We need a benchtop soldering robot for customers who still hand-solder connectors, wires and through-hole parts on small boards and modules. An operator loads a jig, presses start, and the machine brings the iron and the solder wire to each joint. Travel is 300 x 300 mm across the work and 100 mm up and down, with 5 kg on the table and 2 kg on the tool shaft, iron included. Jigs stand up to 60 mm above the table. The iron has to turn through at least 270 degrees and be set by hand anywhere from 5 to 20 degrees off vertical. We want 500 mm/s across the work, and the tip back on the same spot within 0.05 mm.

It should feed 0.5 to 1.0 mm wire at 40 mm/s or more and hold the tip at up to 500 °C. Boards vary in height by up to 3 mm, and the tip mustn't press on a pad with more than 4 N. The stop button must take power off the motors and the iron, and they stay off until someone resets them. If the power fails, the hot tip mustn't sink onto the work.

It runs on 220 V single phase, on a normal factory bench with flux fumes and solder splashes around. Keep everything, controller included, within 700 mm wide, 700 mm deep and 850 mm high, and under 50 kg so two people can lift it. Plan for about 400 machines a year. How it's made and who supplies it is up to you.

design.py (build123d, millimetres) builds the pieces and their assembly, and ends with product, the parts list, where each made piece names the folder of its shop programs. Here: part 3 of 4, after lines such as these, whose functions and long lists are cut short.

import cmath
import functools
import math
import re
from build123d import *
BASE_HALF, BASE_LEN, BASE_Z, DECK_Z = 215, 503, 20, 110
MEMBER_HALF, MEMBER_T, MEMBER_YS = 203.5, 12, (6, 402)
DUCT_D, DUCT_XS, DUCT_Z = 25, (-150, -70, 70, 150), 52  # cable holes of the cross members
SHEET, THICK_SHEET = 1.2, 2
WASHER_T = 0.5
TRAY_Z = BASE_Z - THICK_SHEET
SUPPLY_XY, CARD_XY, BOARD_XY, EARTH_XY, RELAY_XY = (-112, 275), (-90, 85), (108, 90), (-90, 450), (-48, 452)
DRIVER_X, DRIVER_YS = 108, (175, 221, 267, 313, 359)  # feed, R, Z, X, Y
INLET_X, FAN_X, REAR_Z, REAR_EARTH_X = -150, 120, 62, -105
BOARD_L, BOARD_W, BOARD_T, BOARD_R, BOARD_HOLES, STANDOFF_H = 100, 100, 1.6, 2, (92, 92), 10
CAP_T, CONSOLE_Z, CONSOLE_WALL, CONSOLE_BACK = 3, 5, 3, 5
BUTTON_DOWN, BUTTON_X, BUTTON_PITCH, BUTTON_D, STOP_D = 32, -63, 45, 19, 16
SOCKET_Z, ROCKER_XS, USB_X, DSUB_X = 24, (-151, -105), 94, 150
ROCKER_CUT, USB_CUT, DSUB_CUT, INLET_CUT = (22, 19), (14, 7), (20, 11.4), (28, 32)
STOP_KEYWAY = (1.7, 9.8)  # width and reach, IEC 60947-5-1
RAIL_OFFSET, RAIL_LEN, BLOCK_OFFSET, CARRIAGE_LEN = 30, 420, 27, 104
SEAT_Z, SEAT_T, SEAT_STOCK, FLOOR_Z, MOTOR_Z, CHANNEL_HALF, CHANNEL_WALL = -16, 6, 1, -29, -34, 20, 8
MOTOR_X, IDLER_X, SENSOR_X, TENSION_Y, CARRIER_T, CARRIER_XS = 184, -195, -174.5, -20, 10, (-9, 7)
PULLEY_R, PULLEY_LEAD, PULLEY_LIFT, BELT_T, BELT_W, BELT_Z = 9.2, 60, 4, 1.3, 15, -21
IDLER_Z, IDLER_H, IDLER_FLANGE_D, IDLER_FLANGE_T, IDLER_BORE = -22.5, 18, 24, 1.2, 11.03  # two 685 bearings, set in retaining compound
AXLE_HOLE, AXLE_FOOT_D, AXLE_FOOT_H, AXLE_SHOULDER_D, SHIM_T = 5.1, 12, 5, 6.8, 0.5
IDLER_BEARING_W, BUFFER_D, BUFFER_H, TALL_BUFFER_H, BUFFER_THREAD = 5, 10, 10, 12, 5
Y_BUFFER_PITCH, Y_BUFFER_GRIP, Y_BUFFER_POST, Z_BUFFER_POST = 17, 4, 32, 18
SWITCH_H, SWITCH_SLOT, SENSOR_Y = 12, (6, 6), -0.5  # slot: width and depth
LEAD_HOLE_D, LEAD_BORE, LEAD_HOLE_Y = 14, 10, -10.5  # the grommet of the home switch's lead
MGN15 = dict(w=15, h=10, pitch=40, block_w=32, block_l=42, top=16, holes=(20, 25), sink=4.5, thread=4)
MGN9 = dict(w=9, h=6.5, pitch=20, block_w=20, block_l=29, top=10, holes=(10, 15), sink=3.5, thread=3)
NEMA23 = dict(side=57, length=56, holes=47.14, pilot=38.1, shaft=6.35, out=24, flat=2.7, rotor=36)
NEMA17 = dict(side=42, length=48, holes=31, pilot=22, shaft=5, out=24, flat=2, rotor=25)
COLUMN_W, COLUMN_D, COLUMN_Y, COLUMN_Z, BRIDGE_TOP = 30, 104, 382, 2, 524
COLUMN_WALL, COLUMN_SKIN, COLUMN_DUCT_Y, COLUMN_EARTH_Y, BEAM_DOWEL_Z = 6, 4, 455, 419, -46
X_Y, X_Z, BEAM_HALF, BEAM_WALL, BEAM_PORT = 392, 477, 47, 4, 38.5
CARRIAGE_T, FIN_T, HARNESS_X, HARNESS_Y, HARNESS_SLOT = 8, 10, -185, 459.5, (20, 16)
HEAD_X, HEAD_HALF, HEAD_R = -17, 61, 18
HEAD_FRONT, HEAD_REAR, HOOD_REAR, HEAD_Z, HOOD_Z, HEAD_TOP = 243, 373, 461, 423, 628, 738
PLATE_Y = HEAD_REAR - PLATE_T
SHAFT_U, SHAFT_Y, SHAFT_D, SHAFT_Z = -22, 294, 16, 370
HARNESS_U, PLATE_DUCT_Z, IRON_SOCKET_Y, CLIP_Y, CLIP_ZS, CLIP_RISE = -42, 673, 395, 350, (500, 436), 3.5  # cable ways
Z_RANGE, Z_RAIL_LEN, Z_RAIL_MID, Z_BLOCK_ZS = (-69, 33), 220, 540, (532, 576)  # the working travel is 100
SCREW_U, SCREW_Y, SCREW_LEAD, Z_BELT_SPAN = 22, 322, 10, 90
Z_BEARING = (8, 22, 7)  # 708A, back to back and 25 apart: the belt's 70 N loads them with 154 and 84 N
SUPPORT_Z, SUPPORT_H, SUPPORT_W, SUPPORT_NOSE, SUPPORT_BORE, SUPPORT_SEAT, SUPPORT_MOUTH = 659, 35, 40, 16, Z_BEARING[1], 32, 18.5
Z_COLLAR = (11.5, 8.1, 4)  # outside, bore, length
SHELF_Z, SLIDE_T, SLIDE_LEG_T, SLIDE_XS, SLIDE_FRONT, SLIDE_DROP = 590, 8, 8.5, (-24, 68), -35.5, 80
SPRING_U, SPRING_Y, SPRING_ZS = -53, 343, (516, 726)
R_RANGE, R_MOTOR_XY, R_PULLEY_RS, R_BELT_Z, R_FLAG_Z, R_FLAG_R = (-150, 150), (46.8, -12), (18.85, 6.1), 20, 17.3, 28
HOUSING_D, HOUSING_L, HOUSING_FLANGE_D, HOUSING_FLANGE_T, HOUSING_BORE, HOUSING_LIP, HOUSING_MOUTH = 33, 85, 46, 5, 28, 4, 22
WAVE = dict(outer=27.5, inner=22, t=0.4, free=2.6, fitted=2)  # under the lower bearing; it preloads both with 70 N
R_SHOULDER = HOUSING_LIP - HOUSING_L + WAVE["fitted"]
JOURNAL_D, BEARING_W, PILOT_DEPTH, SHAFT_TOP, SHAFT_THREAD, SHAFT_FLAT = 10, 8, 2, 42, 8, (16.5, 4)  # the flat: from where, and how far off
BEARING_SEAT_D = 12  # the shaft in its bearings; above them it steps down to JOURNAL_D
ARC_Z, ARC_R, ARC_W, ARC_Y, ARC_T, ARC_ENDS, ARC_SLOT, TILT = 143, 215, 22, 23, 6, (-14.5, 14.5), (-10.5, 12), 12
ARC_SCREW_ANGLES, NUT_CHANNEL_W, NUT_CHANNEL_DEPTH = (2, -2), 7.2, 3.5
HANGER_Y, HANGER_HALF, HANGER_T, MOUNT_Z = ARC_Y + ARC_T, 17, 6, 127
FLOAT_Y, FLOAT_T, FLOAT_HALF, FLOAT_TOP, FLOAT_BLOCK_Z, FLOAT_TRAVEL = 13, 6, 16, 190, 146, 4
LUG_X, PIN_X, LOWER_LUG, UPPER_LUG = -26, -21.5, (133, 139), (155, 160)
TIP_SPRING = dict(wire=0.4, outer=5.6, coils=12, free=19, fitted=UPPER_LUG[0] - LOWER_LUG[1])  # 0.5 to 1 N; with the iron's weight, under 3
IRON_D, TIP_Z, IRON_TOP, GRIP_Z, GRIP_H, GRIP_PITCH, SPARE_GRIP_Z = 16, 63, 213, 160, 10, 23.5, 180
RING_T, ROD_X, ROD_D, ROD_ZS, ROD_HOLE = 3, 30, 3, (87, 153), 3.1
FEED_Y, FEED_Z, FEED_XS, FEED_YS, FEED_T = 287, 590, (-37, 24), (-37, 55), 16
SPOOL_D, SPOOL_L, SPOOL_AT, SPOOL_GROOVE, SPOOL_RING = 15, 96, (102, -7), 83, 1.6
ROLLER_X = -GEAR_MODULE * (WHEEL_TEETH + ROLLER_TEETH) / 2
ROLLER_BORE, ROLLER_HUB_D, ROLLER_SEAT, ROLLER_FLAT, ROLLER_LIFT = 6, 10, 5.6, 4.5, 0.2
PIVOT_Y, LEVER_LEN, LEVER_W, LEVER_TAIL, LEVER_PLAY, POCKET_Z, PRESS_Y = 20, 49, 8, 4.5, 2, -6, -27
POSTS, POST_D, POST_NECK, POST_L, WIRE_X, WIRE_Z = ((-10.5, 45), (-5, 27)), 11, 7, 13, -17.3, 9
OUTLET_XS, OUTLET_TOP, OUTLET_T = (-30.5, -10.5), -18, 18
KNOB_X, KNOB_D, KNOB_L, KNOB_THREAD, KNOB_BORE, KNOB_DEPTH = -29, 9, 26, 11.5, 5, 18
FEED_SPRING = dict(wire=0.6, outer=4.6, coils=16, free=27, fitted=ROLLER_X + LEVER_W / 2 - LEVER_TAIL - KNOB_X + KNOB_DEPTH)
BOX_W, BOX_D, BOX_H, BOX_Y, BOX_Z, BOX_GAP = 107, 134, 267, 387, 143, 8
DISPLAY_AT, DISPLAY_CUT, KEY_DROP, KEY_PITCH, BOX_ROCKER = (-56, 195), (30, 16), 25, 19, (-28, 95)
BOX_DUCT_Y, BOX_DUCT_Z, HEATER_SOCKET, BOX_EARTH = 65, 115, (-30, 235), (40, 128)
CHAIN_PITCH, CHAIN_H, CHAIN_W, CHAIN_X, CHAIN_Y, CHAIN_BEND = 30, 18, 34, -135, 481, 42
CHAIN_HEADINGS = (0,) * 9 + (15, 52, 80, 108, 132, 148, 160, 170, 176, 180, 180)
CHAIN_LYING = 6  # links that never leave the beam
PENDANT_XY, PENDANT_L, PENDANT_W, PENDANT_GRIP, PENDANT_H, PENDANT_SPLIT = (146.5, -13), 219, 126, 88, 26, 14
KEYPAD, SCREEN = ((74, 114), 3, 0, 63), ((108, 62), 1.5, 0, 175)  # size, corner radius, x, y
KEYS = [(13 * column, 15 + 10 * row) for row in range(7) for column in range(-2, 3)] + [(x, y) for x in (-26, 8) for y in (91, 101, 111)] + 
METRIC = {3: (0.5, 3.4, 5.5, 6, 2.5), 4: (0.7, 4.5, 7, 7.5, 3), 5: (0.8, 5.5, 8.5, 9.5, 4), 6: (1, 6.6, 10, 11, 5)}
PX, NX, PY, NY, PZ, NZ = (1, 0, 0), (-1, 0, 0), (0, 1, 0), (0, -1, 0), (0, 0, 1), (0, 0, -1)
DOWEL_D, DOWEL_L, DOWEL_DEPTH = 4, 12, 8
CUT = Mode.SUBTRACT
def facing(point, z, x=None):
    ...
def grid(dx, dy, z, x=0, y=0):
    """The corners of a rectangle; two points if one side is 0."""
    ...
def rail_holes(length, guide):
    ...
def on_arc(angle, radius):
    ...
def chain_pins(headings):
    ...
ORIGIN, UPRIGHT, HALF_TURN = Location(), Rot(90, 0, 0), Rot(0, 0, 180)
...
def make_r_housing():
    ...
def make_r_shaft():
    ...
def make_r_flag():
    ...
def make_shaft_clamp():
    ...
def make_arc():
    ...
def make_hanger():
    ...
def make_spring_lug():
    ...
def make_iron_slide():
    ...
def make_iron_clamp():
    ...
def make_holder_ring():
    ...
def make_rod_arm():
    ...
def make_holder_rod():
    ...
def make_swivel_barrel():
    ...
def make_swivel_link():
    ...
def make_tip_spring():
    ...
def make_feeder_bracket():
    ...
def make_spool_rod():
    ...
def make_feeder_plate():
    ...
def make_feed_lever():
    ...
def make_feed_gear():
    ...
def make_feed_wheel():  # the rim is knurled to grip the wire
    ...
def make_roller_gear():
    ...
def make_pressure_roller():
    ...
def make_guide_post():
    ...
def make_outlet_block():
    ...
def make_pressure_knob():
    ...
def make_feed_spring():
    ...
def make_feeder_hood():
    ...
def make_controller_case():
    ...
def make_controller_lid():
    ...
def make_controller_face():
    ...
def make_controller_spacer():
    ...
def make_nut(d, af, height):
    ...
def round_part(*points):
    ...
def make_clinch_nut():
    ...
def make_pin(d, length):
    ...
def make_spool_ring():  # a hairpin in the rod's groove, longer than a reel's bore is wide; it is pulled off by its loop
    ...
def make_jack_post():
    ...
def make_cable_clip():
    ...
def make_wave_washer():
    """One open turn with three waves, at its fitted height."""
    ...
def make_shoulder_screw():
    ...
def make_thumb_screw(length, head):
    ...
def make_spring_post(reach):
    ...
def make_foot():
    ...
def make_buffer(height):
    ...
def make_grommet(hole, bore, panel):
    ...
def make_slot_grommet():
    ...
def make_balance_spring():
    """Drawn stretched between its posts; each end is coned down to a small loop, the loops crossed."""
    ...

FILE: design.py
# ---------------------------------------------------------------- bought: guides and drives
def make_rings(bore, outside, width):
    race = bore + 0.32 * (outside - bore)
    return sleeve(race, bore, width), sleeve(outside, race + 0.4, width)


def rail_section(guide, play=0):
    half, h = guide["w"] / 2 + play, guide["h"]
    return outline(both_sides([(half, -play), (half, h - 3.4), (half - 1, h - 2.4), (half, h - 1.4), (half, h + play)]))


def make_rail(guide, length):
    at = [(x, 0) for x in rail_holes(length, guide)]
    with BuildPart() as part:
        prism(rail_section(guide), about(length / 2), "X")
        rod(3.5, (0, guide["h"]), at, CUT)
        rod(6, (guide["h"] - guide["sink"], guide["h"]), at, CUT)
    return part.part


def make_rail_block(guide):
    top = guide["top"]
    with BuildPart() as part:
        prism(rectangle(about(guide["block_w"] / 2), (top / 4, top), 0.6), about(guide["block_l"] / 2), "X")
        prism(rail_section(guide, 0.03), about(guide["block_l"]), "X", CUT)
        rod(3, (top - guide["thread"] - 0.5, top), grid(*guide["holes"], 0), CUT)
    return part.part


def make_stator(motor):
    half, length, at = motor["side"] / 2, motor["length"], grid(motor["holes"], motor["holes"], 0)
    with BuildPart() as part:
        prism(window((2 * half, 2 * half), 4), (-length, 0))
        rod(motor["pilot"], (0, 1.6))
        if motor is NEMA23:
            for x, y, _ in grid(2 * half, 2 * half, 0):
                prism(window((19, 19), 4, x, y), (-length, -5), mode=CUT)
            rod(5, (-5, 0), at, CUT)
        else:
            rod(3, (-5.5, 0), at, CUT)
        block((-half - 5, -half), about(8), (2 - length, 11 - length))  # keyed six-way socket
        rod(motor["rotor"] + 0.4, (9.8 - length, -9.8), mode=CUT)
        rod(motor["shaft"] + 0.06, (3 - length, 2), mode=CUT)
    return part.part


def make_rotor(motor):
    with BuildPart() as part:
        rod(motor["shaft"], (4 - motor["length"], motor["out"]))
        rod(motor["rotor"], (10 - motor["length"], -10))
        block((motor["flat"], 5), about(5), (4, motor["out"]), CUT)
    return part.part


def make_pulley(teeth, r, width, bore, hub, screw, hub_first=True, flanged=True):
    start, flange_t = (7.5 if hub_first else 0), 1.2
    end = start + width + 3
    with BuildPart() as part:
        rod(2 * r, (start, end))
        rod(math.pi * r / teeth * 1.15, (start, end), [on_arc(360 * (k + 0.5) / teeth, r - 0.3) for k in range(teeth)], CUT)
        if flanged:
            rod(2 * r + 6, (0, flange_t), [(0, 0, start), (0, 0, end - flange_t)])
        rod(hub, (0, start) if hub_first else (end, end + 7.5))
        rod(bore, (0, 30), mode=CUT)
        rod(screw, (0, hub), [facing((0, 0, 3.75 if hub_first else end + 3.5), PX)], CUT)
    return part.part


def make_belt(first, second, centre, width, t):
    way = complex(*centre)
    turn = cmath.rect(1, math.acos((first - second) / abs(way)))
    with BuildPart() as part:
        for grow, mode in ((t, Mode.ADD), (0, CUT)):
            def point(hub, r, side):
                z = hub + (r + grow) * side * way / abs(way)
                return z.real, z.imag
            with BuildSketch() as plan:
                with BuildLine():
                    ThreePointArc(*(point(0, first, side) for side in (turn, -1, 1 / turn)))
                    ThreePointArc(*(point(way, second, side) for side in (turn, 1, 1 / turn)))
                    for side in (turn, 1 / turn):
                        Line(point(0, first, side), point(way, second, side))
                make_face()
            extrude(amount=width, mode=mode)
    return part.part


def make_ball_screw():
    with BuildPart() as part:
        turned([(0, -201), (11, -201), (12, -200.5), (12, -SUPPORT_SEAT - 5), (11.5, -SUPPORT_SEAT - 5), (11.5, -SUPPORT_SEAT), (8, -SUPPORT_SEAT), (8, 10), (NEMA23["shaft"], 10), (NEMA23["shaft"], 34), (0, 34)])
        block((NEMA23["flat"], 5), about(5), (10.5, 34), CUT)
    return part.part


def make_ball_nut():
    with BuildPart() as part:
        rod(40, (0, 8))
        block(about(20), about(15), (0, 8), Mode.INTERSECT)
        rod(24, (-30, 0))
        rod(12.06, (-30, 8), mode=CUT)
        rod(4.5, (0, 8), grid(*NUT_HOLES, 0), CUT)
    return part.part


def make_chain_link(end=False):
    r, pitch, half = CHAIN_H / 2, CHAIN_PITCH, CHAIN_W / 2
    with BuildSketch() as cheek:
        add(outline([(4, -r), (pitch, -r), (pitch, r), (r + 0.3, r), (r + 0.3, 0), (4, 0)]))
        with Locations((pitch, 0)):
            Circle(r)
        Circle(r + 0.3, mode=CUT)
    with BuildPart() as part:
        for s in (1, -1):
            prism(cheek.sketch, (s * (half - 2), s * half), "Y")
            prism(slots([(pitch / 4 - 2, 0)], pitch / 2 - 4, CHAIN_H), (s * (half - 4.2), s * (half - 2.2)), "Y")
            block(about(5, pitch / 2), (s * (half - 4.2), s * half), about(r))
            rod(5.8, (half - 2.2, half - 1.3), [facing((0, 0, 0), (0, s, 0))])
        block((0.2, pitch - 0.2), about(half - 4.4), (-r, 1.5 - r))
        for zs in ((-r, 1.5 - r), (r - 1.5, r)):
            block(about(5, pitch / 2), about(half), zs)
        rod(6, about(half - 1), [facing((pitch, 0, 0), PY)], CUT)
        if end:
            holes(part, AT_LINKS[0], clear=[CHAIN_SCREWS])
    return part.part


# ---------------------------------------------------------------- bought: electrics
def make_home_switch():
    with BuildPart() as part:
        prism(window((7, 25), 2), (0, 3))
        block(about(3.5), about(6.5), (3, SWITCH_H))
        block(about(3.5), about(SWITCH_SLOT[0] / 2), (SWITCH_H - SWITCH_SLOT[1], SWITCH_H), CUT)
        rod(3.4, (0, 3), grid(0, 19, 0), CUT)
    return part.part


def make_push_button():
    return round_part((0, -26), (12, -26), (12, -20), (BUTTON_D, -20), (BUTTON_D, 0), (21.5, 0), (21.5, 0.8), (19, 2), (15.6, 2), (15.6, 1), (14.6, 1), (14.6, 2.2), (0, 2.2))


def make_stop_button():
    with BuildPart() as part:
        revolve(Plane.XZ * outline([(0, -32), (7.5, -32), (7.5, -14), (STOP_D / 2, -14), (STOP_D / 2, 0), (10, 0), (10, 7), (14, 7, 1), (14, 16, 3), (7, 18.5, 10), (0, 18.5)]), Axis.Z)
        block(about(0.7), (0, STOP_KEYWAY[1] - 0.6), (-2, 0))  # its key
    return part.part


def make_rocker_body():
    w, h = ROCKER_CUT
    with BuildPart() as part:
        prism(window((w + 4, h + 3), 1), (0, 2))
        prism(window((w - 0.2, h - 0.2), 1.6), (-16, 0))
        prism(outline(both_sides([(w / 2 + 0.5, -3.2), (w / 2 - 0.2, -8)])), about(3), "Y")  # snap barbs
        block(about(9.7), about(7.7), (-4, 2), CUT)
        for x, y, _ in grid(10, 10, 0):
            block(about(0.4, x), about(2.4, y), (-23, -16))
    return part.part


def make_rocker_key():
    with BuildPart() as part:
        prism(outline([(-9.5, -4), (9.5, -4), (9.5, 6.5, 0.8), (0, 3.6, 12), (-9.5, 2.8, 0.8)]), about(7.5), "Y")
    return part.part


def make_usb_socket():
    with BuildPart() as part:
        prism(slots([(0, 0)], 27, 10), (-7, 0))
        block(about(9), about(5.5), (-24, 0))
        block(about(6.25), about(2.55), (-9, 0), CUT)
        block(about(5.5), (0.2, 2), (-9, -0.5))
        rod(3, (-7, 0), grid(27, 0, 0), CUT)
    return part.part


def d_shell(grow=0):
    return outline(both_sides([(8.4 + grow, 4 + grow), (7.1 + grow, -4 - grow)]), 2 + grow)


def make_dsub_socket():
    with BuildPart() as part:
        prism(window((31, 12.5), 1), (0, 1))
        prism(d_shell(), (0, 7))
        prism(d_shell(1.35), (-10, 0))  # rear shell of size E, IEC 60807-3
        rod(1.1, (2, 7), [(2.77 * k, 1.42) for k in range(-2, 3)] + [(2.77 * (k + 0.5), -1.42) for k in range(-2, 2)], CUT)
        rod(3.2, (0, 1), grid(25, 0, 0), CUT)
    return part.part


def make_dsub_cap():
    with BuildPart() as part:
        prism(window((33, 14), 2.5), (3, 16))
        chamfer(part.edges().group_by(Axis.Z)[-1], 1)
        prism(d_shell(-0.02), (3, 7), mode=CUT)
        rod(5.8, (3, 6.5), grid(25, 0, 0), CUT)
    return part.part


def make_supply():
    with BuildPart() as part:
        block(about(57.5), about(107.5), (0, 30))
        block(about(57.5), (-107.5, -92), (16, 30), CUT)
        rod(6, (16, 18), [(x, -100) for x in range(-40, 41, 10)])
        rod(56, (29, 30), [(15, 50)], CUT)
        rod(4, (0, 5), grid(50, 150, 0), CUT)
    return part.part


def make_driver():
    with BuildPart() as part:
        block(about(49), about(16.5), (0, 4))
        block(about(39), about(16.5), (4, 52))
        for x in range(-32, 33, 8):
            block(about(2, x), (9, 16.5), (6, 52), CUT)
        for xs in ((-36, -4), (2, 36)):  # plugs for signals, and for supply and motor
            block(xs, (-14, -4), (52, 58))
        rod(3.5, (0, 4), grid(88, 0, 0), CUT)
    return part.part


def make_relay():
    with BuildPart() as part:
        prism(window((14, 45), 3), (0, 2))
        block(about(7), about(14.5), (2, 30))
        for y in (-11, -5, 4, 11):  # tabs: coil, then contact
            block(about(2.4), about(0.25, y), (30, 37))
        rod(3.5, (0, 2), grid(0, 38, 0), CUT)
    return part.part


def card(size, pitch, parts):
    with BuildPart() as part:
        prism(window(size, BOARD_R), (0, BOARD_T))
        rod(3.2, (0, BOARD_T), grid(*pitch, 0), CUT)
        for xs, ys, height in parts:
            block(xs, ys, (BOARD_T, BOARD_T + height))
    return part.part


def make_motion_card():
    return card((160, 100), (150, 90), [((-65, 65), (-49, -40), 11), ((-65, 65), (40, 49), 11), ((70, 79), (-36, 36), 11), ((-30, -10), (-10, 10), 2), ((10, 34), (-12, 12), 2)])


def make_heater_card():
    return card((90, 70), (80, 60), [((-44, -35), (-20, 20), 11), ((-20, 34), (25, 34), 11), ((-15, 25), (-20, 5), 25), ((-20, 20), (-34, -28), 8)])


def make_stop_board():
    return card((BOARD_L, BOARD_W), BOARD_HOLES, [])


def make_display_card():
    return card((72, 60), (62, 50), [((-10, 10), (-4, 4), 8)])


def make_display():
    with BuildPart() as part:
        prism(window(DISPLAY_CUT, 0.6), (0, STANDOFF_H + THICK_SHEET))
    return part.part


def make_key():
    return round_part((0, 0), (12, 0), (12, 14), (10, 15), (0, 15))


def make_transformer():
    with BuildPart() as part:
        block(about(35), about(48), (0, 9))
        block(about(22), about(48), (9, 84))
        prism(window((76, 62), 10), (24, 70))
        block(about(8), about(25), (84, 92))
        rod(4, (0, 9), grid(56, 80, 0), CUT)
    return part.part


def make_heater_socket():
    return round_part((0, -12), (16, -12), (16, 0), (19, 0), (19, 14), (15, 14), (15, 28), (9, 34), (0, 34))


def make_inlet():
    with BuildPart() as part:
        prism(window((48, 36), 5), (-3 - SHEET, -SHEET))
        prism(window([v - 0.4 for v in INLET_CUT], 1), (-SHEET, 40))
        prism(outline(both_sides([(12, -4), (12, 8), (7, 13)])), (-5, 12), mode=CUT)
        rod(3.4, (-5, 0), grid(40, 0, 0), CUT)
    return part.part


def make_fan():
    with BuildPart() as part:
        prism(window((60, 60), 4), (0, 15))
        rod(57, (0, 15), mode=CUT)
        rod(25, (0, 14))
        for angle in (45, 135):
            prism(slots([(0, 0)], 56, 3, angle), (0, 2))
        with PolarLocations(19.5, 7), Locations(Pos(0, 0, 8) * Rot(35, 0, 0)):
            Box(16, 12, 1)
        rod(4.4, (0, 15), grid(50, 50, 0), CUT)
    return part.part


def make_iron():
    with BuildPart() as part:
        turned([(0, 80), (9.5, 80), (9.5, 95), (12, 96), (12, 101), (16, 102), (16, 108), (14, 108), (14, 114), (11, 114), (11, 130), (IRON_D, 132),
                (IRON_D, IRON_TOP - 5), (IRON_D - 2, IRON_TOP - 4), (10, IRON_TOP - 4), (10, IRON_TOP), (0, IRON_TOP)])
        prism(hexagon(14.2), (109, 114))
    return part.part


def make_tip():
    return round_part((0, TIP_Z), (1, TIP_Z), (3.6, 71), (7.5, 74), (7.5, 80), (0, 80))


def make_needle():  # its socket grips the wire tube
    return round_part((2.5, -10), (4, -10), (4, -5), (ROD_D, -5), (ROD_D, 7), (1.7, 9), (1.7, 21), (1.3, 21), (1.3, -6), (2.5, -6))


# ---------------------------------------------------------------- bought: pendant
def pendant_plan(inset=0):
    grip, wide = PENDANT_GRIP / 2 - inset, PENDANT_W / 2 - inset
    return outline(both_sides([(grip, inset, 10 - inset), (grip, 115 + inset / 2, 14 + inset), (wide, 131 + inset / 2, 10 - inset), (wide, PENDANT_L - inset, 12 - inset)]))


def pendant_shell(zs, room, face):
    with BuildPart() as part:
        prism(pendant_plan(), zs)
        fillet(part.edges().group_by(Axis.Z)[face], 4.5)
        prism(pendant_plan(3), room, mode=CUT)
        rod(4, (4, PENDANT_H - 6), [(s * (PENDANT_GRIP / 2 + 1.1), y) for s in (1, -1) for y in range(19, 92, 8)], CUT)  # finger ribs
        prism(window((31, 12), 2, 0, PENDANT_SPLIT - 1), (0, 3), "Y", CUT)
        block((PENDANT_W / 2 - 3, PENDANT_W / 2), (171, 178), (7, 20), CUT)  # card slot
        if face:
            for inlay in (KEYPAD, SCREEN):
                prism(window(*inlay), (PENDANT_H - 1, PENDANT_H), mode=CUT)
    return part.part


def make_pendant_back():
    return pendant_shell((0, PENDANT_SPLIT), (2.5, PENDANT_SPLIT), 0)


def make_pendant_front():
    return pendant_shell((PENDANT_SPLIT, PENDANT_H), (PENDANT_SPLIT, PENDANT_H - 3), -1)


def make_inlay(size, keys=()):
    with BuildPart() as part:
        prism(window(*size), (PENDANT_H - 1, PENDANT_H - 0.3))
        for x, y in keys:
            prism(window((10.5, 7.5), 1.5, x, y), (PENDANT_H - 0.3, PENDANT_H + 0.4))
    return part.part


def make_pendant_card():
    with BuildPart() as part:
        prism(pendant_plan(3), (10, 10 + BOARD_T))
        prism(window((31, 12), 2, 0, PENDANT_SPLIT - 1), (0.5, 12), "Y")
        prism(Pos(0, PENDANT_SPLIT - 1) * d_shell(0.6), (-2, 0.5), "Y")
        prism(Pos(0, PENDANT_SPLIT - 1) * d_shell(), (-2, 4), "Y", CUT)
        rod(4.6, (-0.5, 2), [facing((x, 0, PENDANT_SPLIT - 1), NY) for x in (-12.5, 12.5)])
    return part.part


# ---------------------------------------------------------------- words for the product
PROFILE, ALU, SHEET_ALU, STEEL, GALVANISED, STAINLESS = "aluminium 6063-T6", "aluminium 6061-T6", "aluminium 5052-H32", "steel DC01", "galvanised steel DX51D", "stainless steel 303"
BLACK, GREY, GOLD, OLD_GOLD = (colour + " anodised" for colour in ("#17191c", "#383b40", "#dda226", "#c39a30"))
BLACK_PAINT, YELLOW, WHITE = (colour + " paint" for colour in ("#17191c", "#e8b400", "#eef1f3"))
BRIGHT, ZINC, DARK = "aluminium", "zinc steel", "#141518 plastic"
BIG_MOTOR, SMALL_MOTOR = "stepper motor NEMA 23, 57 x 56, 1.2 N m, 24 V 3 A", "stepper motor NEMA 17, 42 x 48, 0.45 N m, 24 V 1.5 A"
GUIDE, SMALL_GUIDE, BALL_SCREW = "profile rail guide MGN15C", "profile rail guide MGN9C", "ball screw 12 x 10 lead with flange nut, ends machined"
ROCKER, CHAIN, DISPLAY = "snap-in rocker switch KCD2, two poles, 250 V 6 A", "drag chain 15 x 25, 30 pitch", "three-digit LED display board with keys, 5 V"
ANGULAR_BEARING = "angular contact ball bearing 708A, 8 x 22 x 7"
IRON, PENDANT = "robot soldering iron 36 V 150 W with thermocouple and earthed tip", "teach pendant with screen and membrane keys"


def each(places, piece):
    return [place * piece for place in places]


def thread(is_male, d, start, end, pitch=None):
    return {"male": is_male, "d": d, "pitch": pitch or METRIC[d][0], "from": start, "to": end}


def male(d, start, end, pitch=None):
    return [thread(True, d, (0, 0, start), (0, 0, end), pitch)]


def female(d, points, length, pitch=None):
    return [thread(False, d, (x, y, z), (x, y, z + length), pitch) for x, y, z in points]


def block_threads(guide):
    return female(3, grid(*guide["holes"], guide["top"] - guide["thread"]), guide["thread"])


def radial(d, inner, outer, z):
    return [thread(False, d, (inner, 0, z), (outer, 0, z))]


def made(material, finish, threads=None):
    return {"material": material, "finish": finish, **({"threads": threads} if threads else {})}


def bought(name, grams, finish, material=None, threads=None):
    return {key: value for key, value in dict(bought=name, grams=grams, finish=finish, material=material, threads=threads).items() if value}


def copies(text):
    """"Rail block 1-4, Saddle, Pulley 2" as the names of those copies."""
    names = []
    for item in re.split(", (?=[A-Z])", text):
        name, _, span = item.rpartition(" ") if item[-1].isdigit() else (item, "", "1")
        first, _, last = span.partition("-")
        names += [f"{name}-{n}" for n in range(int(first), int(last or first) + 1)]
    return names


def spot(place, x=0, y=0, z=0):
    return [round(v, 3) for v in (place * Pos(x, y, z)).position]


def way(place, local=PZ):
    return [round(v, 6) for v in (place * Pos(*local)).position - place.position]


def put(what, side=None, travel=40, **more):
    return {"put": [what] if what[0] == "@" else copies(what), **({"from": side, "travel": travel} if side else {}), **more}


def drive(*patterns, only=None, reach=3):
    return [{"put": s.names(k), "from": way(seats[0]), "travel": s.length + s.sink + reach} for s in patterns for k, seats in enumerate(s.sets) if only in (None, k)]


def drive_rail(screws, k, carriage, half, blocks, *shifts):
    """First the rail screws that lie free, then the others, with the blocks pushed along."""
    step, = drive(screws, only=k)
    covered = [name for name, seat in zip(step["put"], own(carriage, *screws.sets[k])) if abs(seat.position.X) < half + 4]
    return [{**step, "put": [name for name in step["put"] if name not in covered]},
            {**step, "put": covered, "aside": {name: [shifts[n % len(shifts)] * v for v in way(carriage, PX)] for n, name in enumerate(copies(blocks))}}]


def group(name, side, travel, *steps):
    return [{"group": name, "steps": list(steps)}, put("@" + name, side, travel)]


def joint(name, kind, on, moves, place, axis=PZ, **more):
    return {"name": name, "type": kind, "on": on, "moves": moves, "at": spot(place), "axis": way(place, axis), **more}

def belt_drive_steps(k):
    """Motor, idler, switch, rails and belt of Y (0) or X (1)."""
    up, down, along, across, n = way(MODULES[k]), way(MODULES[k], NZ), way(MODULES[k], NX), way(MODULES[k], PY), k + 1
    return [*group(f"motor {n}", down, 90, put(f"Axis motor {n}, Axis rotor {n}"), put(f"Pulley {n}", up), *drive(PULLEY_SCREWS, only=k)), *drive(MOTOR_SCREWS, only=k),
            put(f"Idler carrier {n}", along if k else down), *drive(CARRIER_SCREW, only=k), put(f"Idler foot {n}", up),
            *group(f"idler {n}", up, 40, put(f"Idler {n}"), put(f"Idler bearing inner {2 * n - 1}, Idler bearing outer {2 * n - 1}", down, 10), put(f"Idler spacer {n}", up),
                   put(f"Idler bearing inner {2 * n}, Idler bearing outer {2 * n}", up, 10)),
            put(f"Idler shim {n}", up), *drive(AXLE_SCREWS, only=k), put(f"Home switch {n}, Switch grommet {n}", up), *drive(SENSOR_SCREWS, only=k),
            *(put(f"Long rail {r}, Rail block {2 * r - 1}-{2 * r}", up) for r in (2 * n - 1, 2 * n)),
            *drive_rail(RAIL_SCREWS, k, MOVERS[k], CARRIAGE_LEN / 2, f"Rail block {4 * n - 3}-{4 * n}", -120),
            *group(f"belt {n}", up, 40, put(f"Belt anchor {n}"), put(f"Home flag {n}", way(MODULES[k], NY), 10), *drive(FLAG_SCREWS, only=k),
                   put(f"Long belt {n}", in_place="threaded"), put(f"Belt clamp {n}", across), *drive(BELT_SCREWS, only=k))]  # the endless belt is laid into the ribs


def link_body(k):
    return "frame" if k < CHAIN_LYING else "head" if k == len(AT_LINKS) - 1 else f"chain link {k}"


def chain_bends(headings):
    return {k: headings[k] - headings[k - 1] for k in range(CHAIN_LYING, len(headings) - 1)}


def head_at(x):
    """X at that value, with the drag chain's loop rolled along; two hinges in the loop are left to close it."""
    last, first = len(CHAIN_HEADINGS) - 1, CHAIN_HEADINGS.count(0) - 1
    shift, stretch = x / (2 * CHAIN_PITCH), 1
    for _ in range(200):
        stations = [min(max(first + (k - first - shift) * stretch, 0), last - 1e-9) for k in range(last)]
        headings = [CHAIN_HEADINGS[int(u)] * (1 - u % 1) + CHAIN_HEADINGS[int(u) + 1] * (u % 1) if k >= CHAIN_LYING else 0 for k, u in enumerate(stations)] + [180]
        miss = chain_pins(headings)[-1] - CHAIN_PINS[-1] - x
        shift, stretch = shift - miss.real / 120, stretch + miss.imag / 280
    drawn = chain_bends(CHAIN_HEADINGS)
    return {"X": x, **{f"chain {k}": round(bend - drawn[k], 3) for k, bend in chain_bends(headings).items() if k not in (first + 4, first + 7)}}


def cable(d, colour, *route, free=0):
    """A cable through corners, each rounded to three diameters, but for the last few, where it hangs free. A body's name stands before the corners that move with it."""
    corners, body = [], "frame"
    for item in route:
        if isinstance(item, str):
            body = item
        else:
            corners.append((body, Vector(item)))
    through = [(corners[0][0], corners[0][1], corners[1][1] - corners[0][1])]
    for k, ((_, a), (body, b), (_, c)) in enumerate(zip(corners, corners[1:], corners[2:]), 2):
        before, after = (b - a).normalized(), (c - b).normalized()
        if before.get_angle(after) < 40 or k >= len(corners) - free:
            through.append((body, b, before + after))
        else:
            lead = 3.3 * d * math.tan(math.radians(before.get_angle(after)) / 2)
            lead = min(lead, (b - a).length * (0.9 if a == corners[0][1] else 0.48), (c - b).length * (0.9 if c == corners[-1][1] else 0.48))
            through += [(body, b - before * lead, before), (body, b + after * lead, after)]
    through.append((corners[-1][0], corners[-1][1], corners[-1][1] - corners[-2][1]))
    return {"d": d, "finish": colour + " rubber", "through": [[name, [round(v, 2) for v in p], [round(v, 3) for v in t.normalized()]] for name, p, t in through]}


def to_beam(y, layer):
    """Through the base side, up the right column and into the beam."""
    x = BASE_HALF + COLUMN_W / 2 + 1 - layer
    return [(170, y, REAR_Z + layer), (x, y, REAR_Z + layer), (x, y, X_Z - layer)]


def through_chain(y, layer=0):
    return [item for k, at in enumerate(AT_LINKS) for item in (link_body(k), spot(at, CHAIN_PITCH / 2, y, layer))]


def to_head(lane, layer):
    """On past the X motor, out of the beam and along the drag chain."""
    y, x, z = HARNESS_Y + lane, HARNESS_X - 2 + layer, BRIDGE_TOP - 12 + layer
    return [*to_beam(y - 2, layer), (-90, y, X_Z - layer), (-140, y, z), (x, y, z), (x, y, BRIDGE_TOP + 12), (CHAIN_X - 14, CHAIN_Y + lane, BRIDGE_TOP + 10 - layer), *through_chain(lane, -layer)]


def into_head(lane, layer):
    x, z = HEAD_X + HARNESS_U - lane, PLATE_DUCT_Z + layer
    return [(x, CHAIN_Y + lane, z), (x, HOOD_REAR - 14, z)]


def through_plate(lane, layer):
    x, z = HEAD_X + SHAFT_U - 6 - lane, PLATE_DUCT_Z + layer
    return [*into_head(lane, layer), (x, HEAD_REAR + 14, z), (x, PLATE_Y - 16, z)]


def from_switch(k):
    """From the home switch of Y (0) or X (1): under the belt and down through the channel's floor in one bend."""
    return [spot(AT_SENSORS[k], 3.5, -4.5, 5), *(spot(AT_LEAD_HOLES[k], 2.5, -1.3, z) for z in (10, -22))]


def from_driver(k, x):
    return [(x, DRIVER_YS[k] - 9, BASE_Z + 58), (x, DRIVER_YS[k] - 9, 93), (x, 412, 93), (x + 6, 450, 72)]


if __name__ == "__main__":
    rockers = [AT_APRON * Pos(x, 0, 0) for x in ROCKER_XS] + [AT_FACE * Pos(*BOX_ROCKER, THICK_SHEET) * Rot(0, 0, 90)]
    idler_bearings = [at * Pos(0, 0, z) for at in AT_IDLERS for z in (0, IDLER_H - 5)]
    z_bearings = [AT_SUPPORT * Pos(0, 0, z) for z in (-SUPPORT_SEAT, -Z_BEARING[2])]
    r_bearings = [AT_SLIDE * Pos(0, 0, z) for z in (R_SHOULDER, PILOT_DEPTH - BEARING_W)]
    rail_blocks = [m * Pos(a * BLOCK_OFFSET, b * RAIL_OFFSET, SEAT_Z) for m in MOVERS for b in (-1, 1) for a in (-1, 1)] + [AT_Z_RAIL * Pos(z - Z_RAIL_MID, 0, 0) for z in Z_BLOCK_ZS]
    stud_seats = [at * Pos(0, 0, t) for at, t in zip(AT_STUDS, (THICK_SHEET, SHEET, SHEET, SHEET))]
    arc_nuts = [AT_ARC * Rot(0, -a, 0) * facing((0, HANGER_Y - NUT_CHANNEL_DEPTH, ARC_R), PY, PX) for a in ARC_SCREW_ANGLES]
    at_tip_spring = AT_IRON * Pos(PIN_X, FLOAT_Y + FLOAT_T / 2, LOWER_LUG[1])
    at_feed_spring = AT_KNOB * Pos(0, 0, KNOB_DEPTH - FEED_SPRING["fitted"])
    dowels = [at * Pos(0, 0, -DOWEL_L / 2) for at in sum(SIDE_DOWELS + BEAM_DOWELS, []) + CARRIAGE_DOWELS + SUPPORT_DOWELS] + [at * Pos(0, 0, 3 - DOWEL_L) for at in RAIL_DOWELS]
    standoff, press_nut, buffer = sleeve(4.2, 3, STANDOFF_H), make_clinch_nut(), make_buffer(BUFFER_H)
    assembly = Compound(children=[
        AT_SIDES[0] * make_right_side(),  # Right side-1
        AT_SIDES[1] * make_left_side(),  # Left side-1
        *each(AT_MEMBERS, make_cross_member()),  # Cross member
        *each(AT_BUSHES, make_grommet(DUCT_D, DUCT_D - 3, MEMBER_T)),  # Duct bush
        *each(dowels, make_pin(DOWEL_D, DOWEL_L)),  # Dowel
        AT_Y * make_y_bed(),  # Y bed-1
        *each(AT_PLANKS, make_deck_plank()),  # Deck plank
        AT_TRAY * make_tray(),  # Tray-1
        AT_REAR * make_rear_panel(),  # Rear panel-1
        *each(FOOT_STUDS.seats, make_foot()),  # Foot
        ORIGIN * make_console(),  # Console-1
        AT_CAPS[0] * make_right_end_cap(),  # Right end cap-1
        AT_CAPS[1] * make_left_end_cap(),  # Left end cap-1
        *each(AT_BUTTONS, make_push_button()),  # Push button
        *each([at * Pos(0, 0, -CONSOLE_WALL - 3) for at in AT_BUTTONS], make_nut(BUTTON_D, 22, 3)),  # Button nut
        AT_STOP * make_stop_button(),  # Stop button-1
        *each([AT_STOP * Pos(0, 0, -CONSOLE_WALL - 3), *(at * Pos(0, 0, -SHEET - 3) for at in (AT_HEATER_SOCKET, AT_IRON_SOCKET))], make_nut(STOP_D, 19, 3)),  # Panel nut
        *each(rockers, make_rocker_body()),  # Rocker switch
        *each(rockers[::2], make_rocker_key()),  # Red rocker
        rockers[1] * make_rocker_key(),  # Green rocker-1
        AT_APRON * Pos(USB_X, 0, -CONSOLE_WALL) * make_usb_socket(),  # USB socket-1
        AT_APRON * Pos(DSUB_X, 0, 0) * make_dsub_socket(),  # Pendant socket-1
        *each(JACK_POSTS.seats, make_jack_post()),  # Jack post
        AT_APRON * Pos(DSUB_X, 0, 0) * make_dsub_cap(),  # Socket cap-1
        Pos(*SUPPLY_XY, BASE_Z) * make_supply(),  # Power supply-1
        *each([Pos(DRIVER_X, y, BASE_Z) for y in DRIVER_YS], make_driver()),  # Stepper driver
        Pos(*CARD_XY, TRAY_Z + STANDOFF_H) * make_motion_card(),  # Motion card-1
        Pos(*BOARD_XY, TRAY_Z + STANDOFF_H) * make_stop_board(),  # Stop board-1
        AT_RELAY * make_relay(),  # Heater relay-1
        *[p for s in (CARD_SCREWS, HEATER_SCREWS, DISPLAY_SCREWS) for p in s.under(standoff, STANDOFF_H + BOARD_T)],  # Standoff
        *[p for s in (INLET_SCREWS, FEEDER_SCREWS, BOX_LID_SCREWS, FACE_SCREWS, DRIVER_SCREWS, CHAIN_END_SCREWS, RELAY_SCREWS, BOX_REAR_SCREWS) for p in s.under(press_nut)],  # Press nut
        *each(AT_STUDS, round_part((0, 0), (4, 0), (4, 12), (0, 12))),  # Earth stud
        *each([at * Pos(0, 0, WASHER_T) for at in stud_seats], make_nut(4, 7, 3.2)),  # Earth nut
        *each(stud_seats + [at for s in (EARTH_SCREWS, REAR_SCREWS, BOX_SCREWS) for at in s.under(ORIGIN, WASHER_T)], sleeve(8, 4.3, WASHER_T)),  # Toothed washer
        *FACE_SCREWS.under(sleeve(6, 3.2, WASHER_T), WASHER_T),  # Face washer
        *each([X_TENSION.seats[0] * Pos(0, 0, -9), *arc_nuts], make_nut(4, 7, 3.2)),  # Nut
        AT_REAR * Pos(INLET_X, 0, 0) * make_inlet(),  # Mains inlet-1
        AT_REAR * Pos(FAN_X, 0, 0) * make_fan(),  # Fan-1
        *FAN_SCREWS.under(make_nut(4, 7, 3.2)),  # Fan nut
        *each([AT_BIG_MOTORS[0] * Rot(0, 0, 90), *AT_BIG_MOTORS[1:]], make_stator(NEMA23)),  # Axis motor
        *each(AT_BIG_MOTORS, make_rotor(NEMA23)),  # Axis rotor
        *each(AT_PULLEYS[:3], make_pulley(20, PULLEY_R, BELT_W, NEMA23["shaft"], 18, 4)),  # Pulley
        AT_PULLEYS[3] * make_pulley(20, PULLEY_R, BELT_W, NEMA23["shaft"], 18, 4, flanged=False),  # Screw pulley-1
        *each([m * Pos(IDLER_X, 0, BELT_Z) for m in MODULES], make_belt(PULLEY_R, PULLEY_R, (MOTOR_X - IDLER_X, 0), BELT_W, BELT_T)),  # Long belt
        *each(AT_IDLERS, make_idler()),  # Idler
        *each(idler_bearings, make_rings(5, 11, 5)[0]),  # Idler bearing inner
        *each(idler_bearings, make_rings(5, 11, 5)[1]),  # Idler bearing outer
        *each([at * Pos(0, 0, IDLER_BEARING_W) for at in AT_IDLERS], make_idler_spacer()),  # Idler spacer
        *each(AT_AXLES, make_idler_foot()),  # Idler foot
        *AXLE_SCREWS.under(sleeve(7, AXLE_HOLE, SHIM_T), SHIM_T),  # Idler shim
        *each(AT_CARRIERS, make_idler_carrier()),  # Idler carrier
        *each(MOVERS, make_belt_anchor()),  # Belt anchor
        *each(MOVERS, make_belt_clamp()),  # Belt clamp
        *each(AT_FLAGS, make_home_flag()),  # Home flag
        *each(AT_SENSORS, make_home_switch()),  # Home switch
        *each(AT_LEAD_HOLES, make_grommet(LEAD_HOLE_D, LEAD_BORE, FLOOR_Z - MOTOR_Z)),  # Switch grommet
        *each([m * Pos(0, s * RAIL_OFFSET, SEAT_Z) for m in MODULES for s in (-1, 1)], make_rail(MGN15, RAIL_LEN)),  # Long rail
        AT_Z_RAIL * make_rail(MGN15, Z_RAIL_LEN),  # Z rail-1
        *each(rail_blocks, make_rail_block(MGN15)),  # Rail block
        *[p for s in (REAR_BUFFER, FRONT_BUFFER, X_BUFFERS, TOP_BUFFER) for p in s.under(buffer)],  # Buffer
        *LOW_BUFFER.under(make_buffer(TALL_BUFFER_H)),  # Tall buffer
        *FRONT_BUFFER.under(sleeve(BUFFER_D, 4.3, Y_BUFFER_POST), FRONT_BUFFER.grip),  # Y buffer post
        *TOP_BUFFER.under(sleeve(BUFFER_D, 4.3, Z_BUFFER_POST), TOP_BUFFER.grip),  # Z buffer post
        AT_SADDLE * make_saddle(),  # Saddle-1
        AT_TABLE * make_table(),  # Table-1
        ORIGIN * make_y_cover(),  # Y cover-1
        *each(AT_Y_ENDS, make_y_end_block()),  # Y end block
        *each(AT_Y_ENDS, make_y_end_plate()),  # Y end plate
        AT_COLUMNS[0] * make_right_column(),  # Right column-1
        AT_COLUMNS[1] * make_left_column(),  # Left column-1
        *each(AT_COLUMN_CAPS, make_column_cap()),  # Column cap
        AT_X * make_beam(),  # Beam-1
        Pos(HARNESS_X, HARNESS_Y, BRIDGE_TOP - BEAM_WALL) * make_slot_grommet(),  # Beam grommet-1
        AT_HATCH * make_motor_hatch(),  # Motor hatch-1
        AT_XCOVER * make_x_cover(),  # X cover-1
        AT_CARRIAGE * make_x_carriage(),  # X carriage-1
        AT_PLATE * make_back_plate(),  # Back plate-1
        AT_TOP * make_top_plate(),  # Top plate-1
        AT_FLOOR * make_head_floor(),  # Head floor-1
        AT_COVER * make_head_cover(),  # Head cover-1
        AT_LID * make_head_top(),  # Head top-1
        AT_BACK * make_head_back(),  # Head back-1
        AT_BACK * facing((HARNESS_U, -SHEET, PLATE_DUCT_Z - HOOD_Z), PY) * make_grommet(16, 13, SHEET),  # Harness grommet-1
        *each(AT_CLIPS, make_cable_clip()),  # Lead clip
        AT_CHAIN_BRACKET * make_chain_bracket(),  # Chain bracket-1
        *each([AT_LINKS[0], AT_LINKS[-1]], make_chain_link(end=True)),  # Chain end
        *each(AT_LINKS[1:-1], make_chain_link()),  # Chain link
        AT_SUPPORT * make_screw_support(),  # Screw support-1
        AT_SUPPORT * make_bearing_retainer(),  # Bearing retainer-1
        *each(z_bearings, make_rings(*Z_BEARING)[0]),  # Z bearing inner
        *each(z_bearings, make_rings(*Z_BEARING)[1]),  # Z bearing outer
        z_bearings[0] * Pos(0, 0, Z_BEARING[2]) * make_z_inner_spacer(),  # Z inner spacer-1
        z_bearings[0] * Pos(0, 0, Z_BEARING[2]) * make_z_outer_spacer(),  # Z outer spacer-1
        AT_SUPPORT * make_z_collar(),  # Z collar-1
        AT_SUPPORT * Pos(0, 0, Z_COLLAR[2]) * make_nut(8, 13, 4),  # Z lock nut, thread lock-1
        AT_SUPPORT * make_ball_screw(),  # Ball screw-1
        AT_HEAD * Pos(SCREW_U, SCREW_Y, SHELF_Z + SLIDE_T) * make_ball_nut(),  # Ball nut-1
        AT_PULLEYS[3] * Pos(0, 0, 9) * make_belt(PULLEY_R, PULLEY_R, (0, Z_BELT_SPAN), BELT_W, BELT_T),  # Z belt-1
        AT_SLIDE * make_z_slide(),  # Z slide-1
        UPPER_POST.seats[0] * make_spring_post(PLATE_Y - SPRING_Y),  # Upper spring post-1
        LOWER_POST.seats[0] * make_spring_post(SHAFT_U + SLIDE_XS[0] - SPRING_U),  # Lower spring post-1
        Pos(HEAD_X + SPRING_U, SPRING_Y, SPRING_ZS[0]) * make_balance_spring(),  # Balance spring-1
        AT_SLIDE * make_r_housing(),  # R housing-1
        *each(r_bearings, make_rings(BEARING_SEAT_D, HOUSING_BORE, BEARING_W)[0]),  # R bearing inner
        *each(r_bearings, make_rings(BEARING_SEAT_D, HOUSING_BORE, BEARING_W)[1]),  # R bearing outer
        r_bearings[0] * Pos(0, 0, -WAVE["fitted"]) * make_wave_washer(),  # Wave washer-1
        r_bearings[0] * Pos(0, 0, BEARING_W) * make_r_sleeve(),  # R sleeve-1
        AT_SLIDE * Pos(0, 0, PILOT_DEPTH) * make_r_collar(),  # R collar-1
        AT_SHAFT * make_r_shaft(),  # R shaft-1
        AT_R_FLAG * make_r_flag(),  # R flag-1
        AT_R_PIN * make_pin(3, 16),  # R stop pin-1
        AT_R_PULLEY * make_pulley(60, R_PULLEY_RS[0], 6, JOURNAL_D, 22, 3, hub_first=False, flanged=False),  # R pulley-1
        AT_R_PINION * make_pulley(20, R_PULLEY_RS[1], 6, NEMA17["shaft"], 16, 3),  # R pinion-1
        AT_SLIDE * Pos(0, 0, R_BELT_Z) * make_belt(*R_PULLEY_RS, R_MOTOR_XY, 6, 0.8),  # R belt-1
        AT_R_PULLEY * Pos(0, 0, 16.5) * make_nut(10, 16, 5),  # R lock nut, thread lock-1
        *each(AT_SMALL_MOTORS, make_stator(NEMA17)),  # Small motor
        *each([AT_SMALL_MOTORS[0], AT_SMALL_MOTORS[1] * WHEEL_TURN], make_rotor(NEMA17)),  # Small rotor
        AT_CLAMP * make_shaft_clamp(),  # Shaft clamp-1
        AT_ARC * make_arc(),  # Arc-1
        AT_IRON * make_hanger(),  # Hanger-1
        AT_IRON * make_spring_lug(),  # Spring lug-1
        AT_FLOAT_RAIL * make_rail(MGN9, 55),  # Iron rail-1
        AT_FLOAT_BLOCK * make_rail_block(MGN9),  # Iron rail block-1
        AT_IRON * make_iron_slide(),  # Iron slide-1
        at_tip_spring * sleeve(4.5, 3.2, TIP_SPRING["fitted"] - FLOAT_TRAVEL),  # Stop sleeve-1
        at_tip_spring * make_tip_spring(),  # Tip spring-1
        *each(AT_GRIPS, make_iron_clamp()),  # Iron clamp
        AT_IRON * make_iron(),  # Soldering iron-1
        AT_IRON * make_tip(),  # Soldering tip-1
        AT_RING * make_holder_ring(),  # Holder ring-1
        AT_RING * make_rod_arm(),  # Rod arm-1
        AT_IRON * Pos(ROD_X, 0, ROD_ZS[0]) * make_holder_rod(),  # Holder rod-1
        *each(AT_BARRELS, make_swivel_barrel()),  # Swivel barrel
        AT_BARRELS[0] * make_swivel_link(),  # Swivel link-1
        AT_BARRELS[1] * Rot(0, 90, 0) * make_needle(),  # Needle-1
        AT_FEEDER * make_feeder_bracket(),  # Feeder bracket-1
        AT_SPOOL * make_spool_rod(),  # Spool rod-1
        AT_FEEDER * facing((FEED_XS[1] - SPOOL_GROOVE - 1, *SPOOL_AT), NX, NZ) * make_spool_ring(),  # Spool ring-1
        AT_FEEDER * make_feeder_plate(),  # Feeder plate-1
        AT_LEVER * make_feed_lever(),  # Feed lever-1

        AT_LEVER * Pos(0, 0, -LEVER_W) * make_pin(4, 14),  # Lever pin-1
        AT_GEAR * make_feed_gear(),  # Feed gear-1
        AT_WHEEL * make_feed_wheel(),  # Feed wheel-1
        AT_ROLLER * make_roller_gear(),  # Roller gear-1
        AT_RIM * make_pressure_roller(),  # Pressure roller-1
        AT_ROLLER * sleeve(ROLLER_BORE, 4.02, 18),  # Roller bush-1
        AT_FEEDER * Pos(ROLLER_X, 0, POCKET_Z) * make_shoulder_screw(),  # Roller axle, thread lock-1
        AT_KNOB * make_pressure_knob(),  # Pressure knob-1
        at_feed_spring * make_feed_spring(),  # Feed spring-1
        *each([AT_FEEDER * Pos(x, y, 0) for x, y in POSTS], make_guide_post()),  # Guide post
        AT_FEEDER * make_outlet_block(),  # Outlet block-1
        AT_FEEDER * Pos(WIRE_X, PRESS_Y, OUTLET_T + 2.3) * make_thumb_screw(10, 4),  # Thumb screw-1
        AT_FEEDER * make_feeder_hood(),  # Feeder hood-1
        AT_BOX * make_controller_case(),  # Controller case-1
        AT_FACE * make_controller_lid(),  # Controller lid-1
        AT_FACE * make_controller_face(),  # Controller face-1
        AT_BOX * make_controller_spacer(),  # Controller spacer-1
        AT_BOX * facing((BOX_GAP + COLUMN_SKIN, BOX_DUCT_Y, BOX_DUCT_Z), NX) * make_grommet(10, 7.5, BOX_GAP + COLUMN_SKIN + SHEET),  # Mains grommet-1
        *each([AT_BOX * Pos(*p) for p in grid(78, 110, 0, -BOX_W / 2 + 3, BOX_D / 2)], round_part((0, -7), (11.8, -7), (14, 0), (0, 0))),  # Controller foot
        AT_TRANSFORMER * make_transformer(),  # Transformer-1
        AT_HEATER_CARD * make_heater_card(),  # Heater card-1
        AT_DISPLAY * Pos(0, -10, 0) * Rot(0, 180, 0) * make_display_card(),  # Display card-1
        AT_DISPLAY * make_display(),  # Display-1
        *each([AT_DISPLAY * Pos(k * KEY_PITCH, -KEY_DROP, 0) for k in (-1, 0, 1)], make_key()),  # Controller key
        *each([AT_HEATER_SOCKET, AT_IRON_SOCKET], make_heater_socket()),  # Heater socket
        AT_PENDANT * make_pendant_back(),  # Pendant back-1
        AT_PENDANT * make_pendant_front(),  # Pendant front-1
        AT_PENDANT * make_pendant_card(),  # Pendant card-1
        AT_PENDANT * make_inlay(SCREEN),  # Pendant screen-1
        AT_PENDANT * make_inlay(KEYPAD, KEYS),  # Pendant keypad-1
        *MEMBER_SCREWS.placed(),  # Member screw
        *BED_SCREWS.placed(),  # Bed screw
        *TRAY_SCREWS.placed(),  # Tray screw
        *REAR_SCREWS.placed(),  # Rear panel screw
        *CONSOLE_SCREWS.placed(),  # Console screw
        *CAP_SCREWS.placed(),  # End cap screw
        *USB_SCREWS.placed(),  # USB screw
        *SUPPLY_SCREWS.placed(),  # Supply screw
        *DRIVER_SCREWS.placed(),  # Driver screw
        *RELAY_SCREWS.placed(),  # Relay screw
        *CARD_SCREWS.placed(),  # Card screw
        *INLET_SCREWS.placed(),  # Inlet screw
        *FAN_SCREWS.placed(),  # Fan screw
        *EARTH_SCREWS.placed(),  # Earth screw
        *RAIL_SCREWS.placed(),  # Rail screw
        *MOTOR_SCREWS.placed(),  # Motor screw
        *PULLEY_SCREWS.placed(),  # Pulley set screw, thread lock
        *AXLE_SCREWS.placed(),  # Idler axle screw
        *CARRIER_SCREW.placed(),  # Y carrier screw
        *X_TENSION.placed(),  # X tension screw
        *BELT_SCREWS.placed(),  # Belt clamp screw, thread lock
        *FLAG_SCREWS.placed(),  # Flag screw
        *SENSOR_SCREWS.placed(),  # Switch screw
        *SADDLE_SCREWS.placed(),  # Saddle screw
        *CARRIAGE_SCREWS.placed(),  # Carriage screw
        *BELT_BLOCK_SCREWS.placed(),  # Belt anchor screw
        *X_BLOCK_SCREWS.placed(),  # X anchor screw
        *TABLE_SCREWS.placed(),  # Table screw
        *END_BLOCK_SCREWS.placed(),  # End block screw
        *END_PLATE_SCREWS.placed(),  # End plate screw
        *YCOVER_SCREWS.placed(),  # Y cover screw
        *FRONT_BUFFER.placed(),  # Y front buffer screw
        *REAR_BUFFER.placed(),  # Y rear buffer screw
        *X_BUFFERS.placed(),  # X buffer screw
        *TOP_BUFFER.placed(),  # Z top buffer screw
        *LOW_BUFFER.placed(),  # Z low buffer screw
        *COLUMN_BOLTS.placed(),  # Column bolt
        *BEAM_BOLTS.placed(),  # Beam bolt
        *COLUMN_CAP_SCREWS.placed(),  # Column cap screw
        *XCOVER_SCREWS.placed(),  # X cover screw
        *HATCH_SCREWS.placed(),  # Hatch screw, thread lock
        *PLATE_SCREWS.placed(),  # Back plate screw
        *FLOOR_SCREWS.placed(),  # Head floor screw
        *TOP_SCREWS.placed(),  # Top plate screw
        *Z_RAIL_SCREWS.placed(),  # Z rail screw
        *SLIDE_SCREWS.placed(),  # Z slide screw
        *SUPPORT_SCREWS.placed(),  # Support screw
        *RETAINER_SCREWS.placed(),  # Retainer screw, thread lock
        *NUT_SCREWS.placed(),  # Ball nut screw
        *HOUSING_SCREWS.placed(),  # R housing screw
        *R_MOTOR_SCREWS.placed(),  # R motor screw
        *R_SET_SCREWS.placed(),  # R set screw, thread lock
        *COVER_SCREWS.placed(),  # Head cover screw
        *BACK_SCREWS.placed(),  # Head back screw, thread lock
        *BRACKET_SCREWS.placed(),  # Chain bracket screw, thread lock
        *CHAIN_SCREWS.placed(),  # Chain screw
        *CHAIN_END_SCREWS.placed(),  # Chain end screw
        *PINCH_SCREW.placed(),  # Pinch screw
        *CLAMP_SET_SCREW.placed(),  # Clamp set screw, thread lock
        *ARC_SCREWS.placed(),  # Arc screw
        *HANGER_SCREWS.placed(),  # Hanger screw
        *LUG_SCREWS.placed(),  # Lug screw
        *FLOAT_RAIL_SCREWS.placed(),  # Iron rail screw
        *FLOAT_SCREWS.placed(),  # Iron slide screw
        *GUIDE_SCREW.placed(),  # Guide screw, thread lock
        *GRIP_SCREWS.placed(),  # Iron clamp screw
        *RING_SCREWS.placed(),  # Ring screw
        *ARM_SCREW.placed(),  # Rod arm screw
        *ROD_SCREW.placed(),  # Rod set screw
        *SWIVEL_SCREWS.placed(),  # Swivel screw
        *each(BARREL_SCREWS.seats, make_thumb_screw(BARREL_SCREWS.length, 5)),  # Barrel screw
        *FEEDER_SCREWS.placed(),  # Feeder screw
        *FEED_PLATE_SCREWS.placed(),  # Feeder plate screw
        *FEED_MOTOR_SCREWS.placed(),  # Feed motor screw
        *WHEEL_SCREWS.placed(),  # Wheel screw
        *WHEEL_SET_SCREW.placed(),  # Wheel set screw, thread lock
        *ROLLER_SET_SCREW.placed(),  # Roller set screw
        *POST_SCREWS.placed(),  # Post screw
        *OUTLET_SCREWS.placed(),  # Outlet screw
        *HOOD_SCREWS.placed(),  # Hood screw
        *BOX_SCREWS.placed(),  # Controller screw
        *BOX_LID_SCREWS.placed(),  # Controller lid screw
        *BOX_REAR_SCREWS.placed(),  # Controller rear screw
        *FACE_SCREWS.placed(),  # Face screw
        *TRANSFORMER_SCREWS.placed(),  # Transformer screw
        *DISPLAY_SCREWS.placed(),  # Display screw
        *HEATER_SCREWS.placed(),  # Heater card screw
    ])

    pieces = {
        "Right side": made(PROFILE, BLACK),
        "Left side": made(PROFILE, BLACK),
        "Cross member": made(ALU, BRIGHT),
        "Duct bush": bought("snap bushing 25 x 22 for a 12 wall", 2, DARK, "PA6"),
        "Dowel": {"bought": f"ISO2338 {DOWEL_D}x{DOWEL_L}"},
        "Y bed": made(PROFILE, BLACK),
        "Deck plank": made(PROFILE, BLACK),
        "Tray": made(GALVANISED, ZINC),
        "Rear panel": made(STEEL, BLACK_PAINT),
        "Foot": bought("rubber foot 26 x 18 with M6 stud", 16, "black rubber", "rubber", male(6, 0, -8)),
        "Console": made(PROFILE, GOLD),
        "Right end cap": made(SHEET_ALU, GOLD),
        "Left end cap": made(SHEET_ALU, GOLD),
        "Push button": bought("metal push button 19 mm, two NO contacts, 24 V 2 A", 18, "chrome", None, male(BUTTON_D, 0, -20, 1)),
        "Button nut": bought("panel nut M19 x 1", 3, "chrome", "brass", female(BUTTON_D, [(0, 0, 0)], 3, 1)),
        "Stop button": bought("emergency stop button 16 mm, two NC contacts, 24 V 3 A", 20, "#d81f35 plastic", None, male(STOP_D, 0, -14, 1)),
        "Panel nut": bought("panel nut M16 x 1", 3, "chrome", "brass", female(STOP_D, [(0, 0, 0)], 3, 1)),
        "Rocker switch": bought(ROCKER, 8, DARK, "PA6"),
        "Red rocker": bought(ROCKER, 2, "#c8202a plastic", "PC"),
        "Green rocker": bought(ROCKER, 2, "#0f9a78 plastic", "PC"),
        "USB socket": bought("USB-A panel socket", 9, "stainless steel", None, female(3, grid(27, 0, -7), 7)),
        "Pendant socket": bought("DE-9 panel socket", 7, "stainless steel"),
        "Jack post": bought("D-sub jack post 4-40 UNC with M3 x 6 stud", 0.9, "chrome", "brass", male(3, 0, -JACK_POSTS.length)),
        "Socket cap": bought("DE-9 dust cap", 5, DARK, "PVC"),
        "Power supply": bought("enclosed power supply 220 V to 24 V 14.6 A 350 W", 760, BRIGHT, None, female(4, grid(50, 150, 0), 5)),
        "Stepper driver": bought("microstepping stepper driver 24 V 4 A", 210, DARK),
        "Motion card": bought("five-axis motion controller board 24 V 5 W", 150, "green plastic"),
        "Stop board": made("FR4", "green plastic"),
        "Heater relay": bought("flange-mount relay with insulated quick-connect tabs, coil 24 V, 250 V 10 A", 20, DARK),
        "Standoff": {"bought": "STANDOFF M3x10"},
        "Press nut": {"bought": "CLINCH M3"},
        "Earth stud": {"bought": "STUD M4x12"},
        "Earth nut": {"bought": "ISO4032 M4"},
        "Toothed washer": bought("toothed lock washer DIN 6798 M4", 0.2, ZINC, "spring steel"),
        "Face washer": bought("toothed lock washer DIN 6798 M3", 0.1, "blackened steel", "spring steel"),
        "Nut": {"bought": "ISO4032 M4"},
        "Mains inlet": bought("IEC C14 mains inlet with 4 A fuse and filter, 250 V", 60, DARK),
        "Fan": bought("fan 60 x 15, 24 V 2 W", 32, DARK),
        "Fan nut": {"bought": "ISO4032 M4"},
        "Axis motor": bought(BIG_MOTOR, 560, "black paint"),
        "Axis rotor": bought(BIG_MOTOR, 210, "steel"),
        "Pulley": bought("timing pulley HTD 3M, 20 teeth, 15 wide", 16, BRIGHT, ALU, radial(4, NEMA23["shaft"] / 2, 9, 3.75)),
        "Screw pulley": bought("timing pulley HTD 3M, 20 teeth, 15 wide, without flanges", 14, BRIGHT, ALU, radial(4, NEMA23["shaft"] / 2, 9, 3.75)),
        "Long belt": bought("toothed belt HTD 3M, 3 mm pitch, 15 wide, 819 long", 28, "black rubber", "rubber"),
        "Idler": made(ALU, BRIGHT),
        "Idler bearing inner": {"bought": "BEARING 685"},
        "Idler bearing outer": {"bought": "BEARING 685"},
        "Idler spacer": made("steel C45", "blackened steel"),
        "Idler foot": made("steel C45", "blackened steel"),
        "Idler shim": bought("shim washer 5 x 7 x 0.5", 0.1, "steel", "steel"),
        "Idler carrier": made(ALU, BRIGHT),
        "Belt anchor": made(ALU, BRIGHT),
        "Belt clamp": made(GALVANISED, ZINC),
        "Home flag": made(GALVANISED, ZINC),
        "Home switch": bought("slotted photoelectric home switch 24 V, 6 slot", 3, DARK),
        "Switch grommet": bought(f"rubber grommet {LEAD_HOLE_D} x {LEAD_BORE}", 1, "black rubber", "rubber"),
        "Long rail": bought(GUIDE, 445, "steel", "steel"),
        "Z rail": bought(GUIDE, 233, "steel", "steel"),
        "Rail block": bought(GUIDE, 60, "steel", "steel", block_threads(MGN15)),
        "Buffer": bought("rubber buffer 10 x 10 with M4 insert", 2, "black rubber", "rubber", female(4, [(0, 0, 0)], BUFFER_THREAD)),
        "Tall buffer": bought("rubber buffer 10 x 12 with M4 insert", 2.2, "black rubber", "rubber", female(4, [(0, 0, 0)], BUFFER_THREAD)),
        "Y buffer post": bought(f"spacer sleeve 4.3 x 10 x {Y_BUFFER_POST}", 5.5, BRIGHT, ALU),
        "Z buffer post": bought(f"spacer sleeve 4.3 x 10 x {Z_BUFFER_POST}", 3.1, BRIGHT, ALU),
        "Saddle": made(ALU, BLACK),
        "Table": made(ALU, OLD_GOLD),
        "Y cover": made(PROFILE, BLACK),
        "Y end block": made(ALU, BLACK),
        "Y end plate": made(SHEET_ALU, BLACK),
        "Right column": made(PROFILE, GREY),
        "Left column": made(PROFILE, GREY),
        "Column cap": made(SHEET_ALU, GREY),
        "Beam": made(PROFILE, GREY),
        "Beam grommet": bought("oval rubber grommet 36 x 16", 2, "black rubber", "rubber"),
        "Motor hatch": made(STEEL, BLACK_PAINT),
        "X cover": made(PROFILE, GREY),
        "X carriage": made(ALU, BLACK),
        "Back plate": made(ALU, BLACK),
        "Top plate": made(ALU, BRIGHT),
        "Head floor": made(SHEET_ALU, GOLD),
        "Head cover": made(STEEL, YELLOW),
        "Head top": made(STEEL, YELLOW),
        "Head back": made(STEEL, YELLOW),
        "Harness grommet": bought("rubber grommet 16 x 13", 1, "black rubber", "rubber"),
        "Lead clip": bought("self-adhesive cable clip for a 4 lead", 0.5, "#e8e8e4 plastic", "PA6"),
        "Chain bracket": made(STEEL, BLACK_PAINT),
        "Chain end": bought(CHAIN, 7, DARK, "PA6"),
        "Chain link": bought(CHAIN, 7, DARK, "PA6"),
        "Screw support": made(ALU, BRIGHT),
        "Bearing retainer": made(GALVANISED, ZINC),
        "Z bearing inner": bought(ANGULAR_BEARING, 4, "steel", "steel"),
        "Z bearing outer": bought(ANGULAR_BEARING, 8, "steel", "steel"),
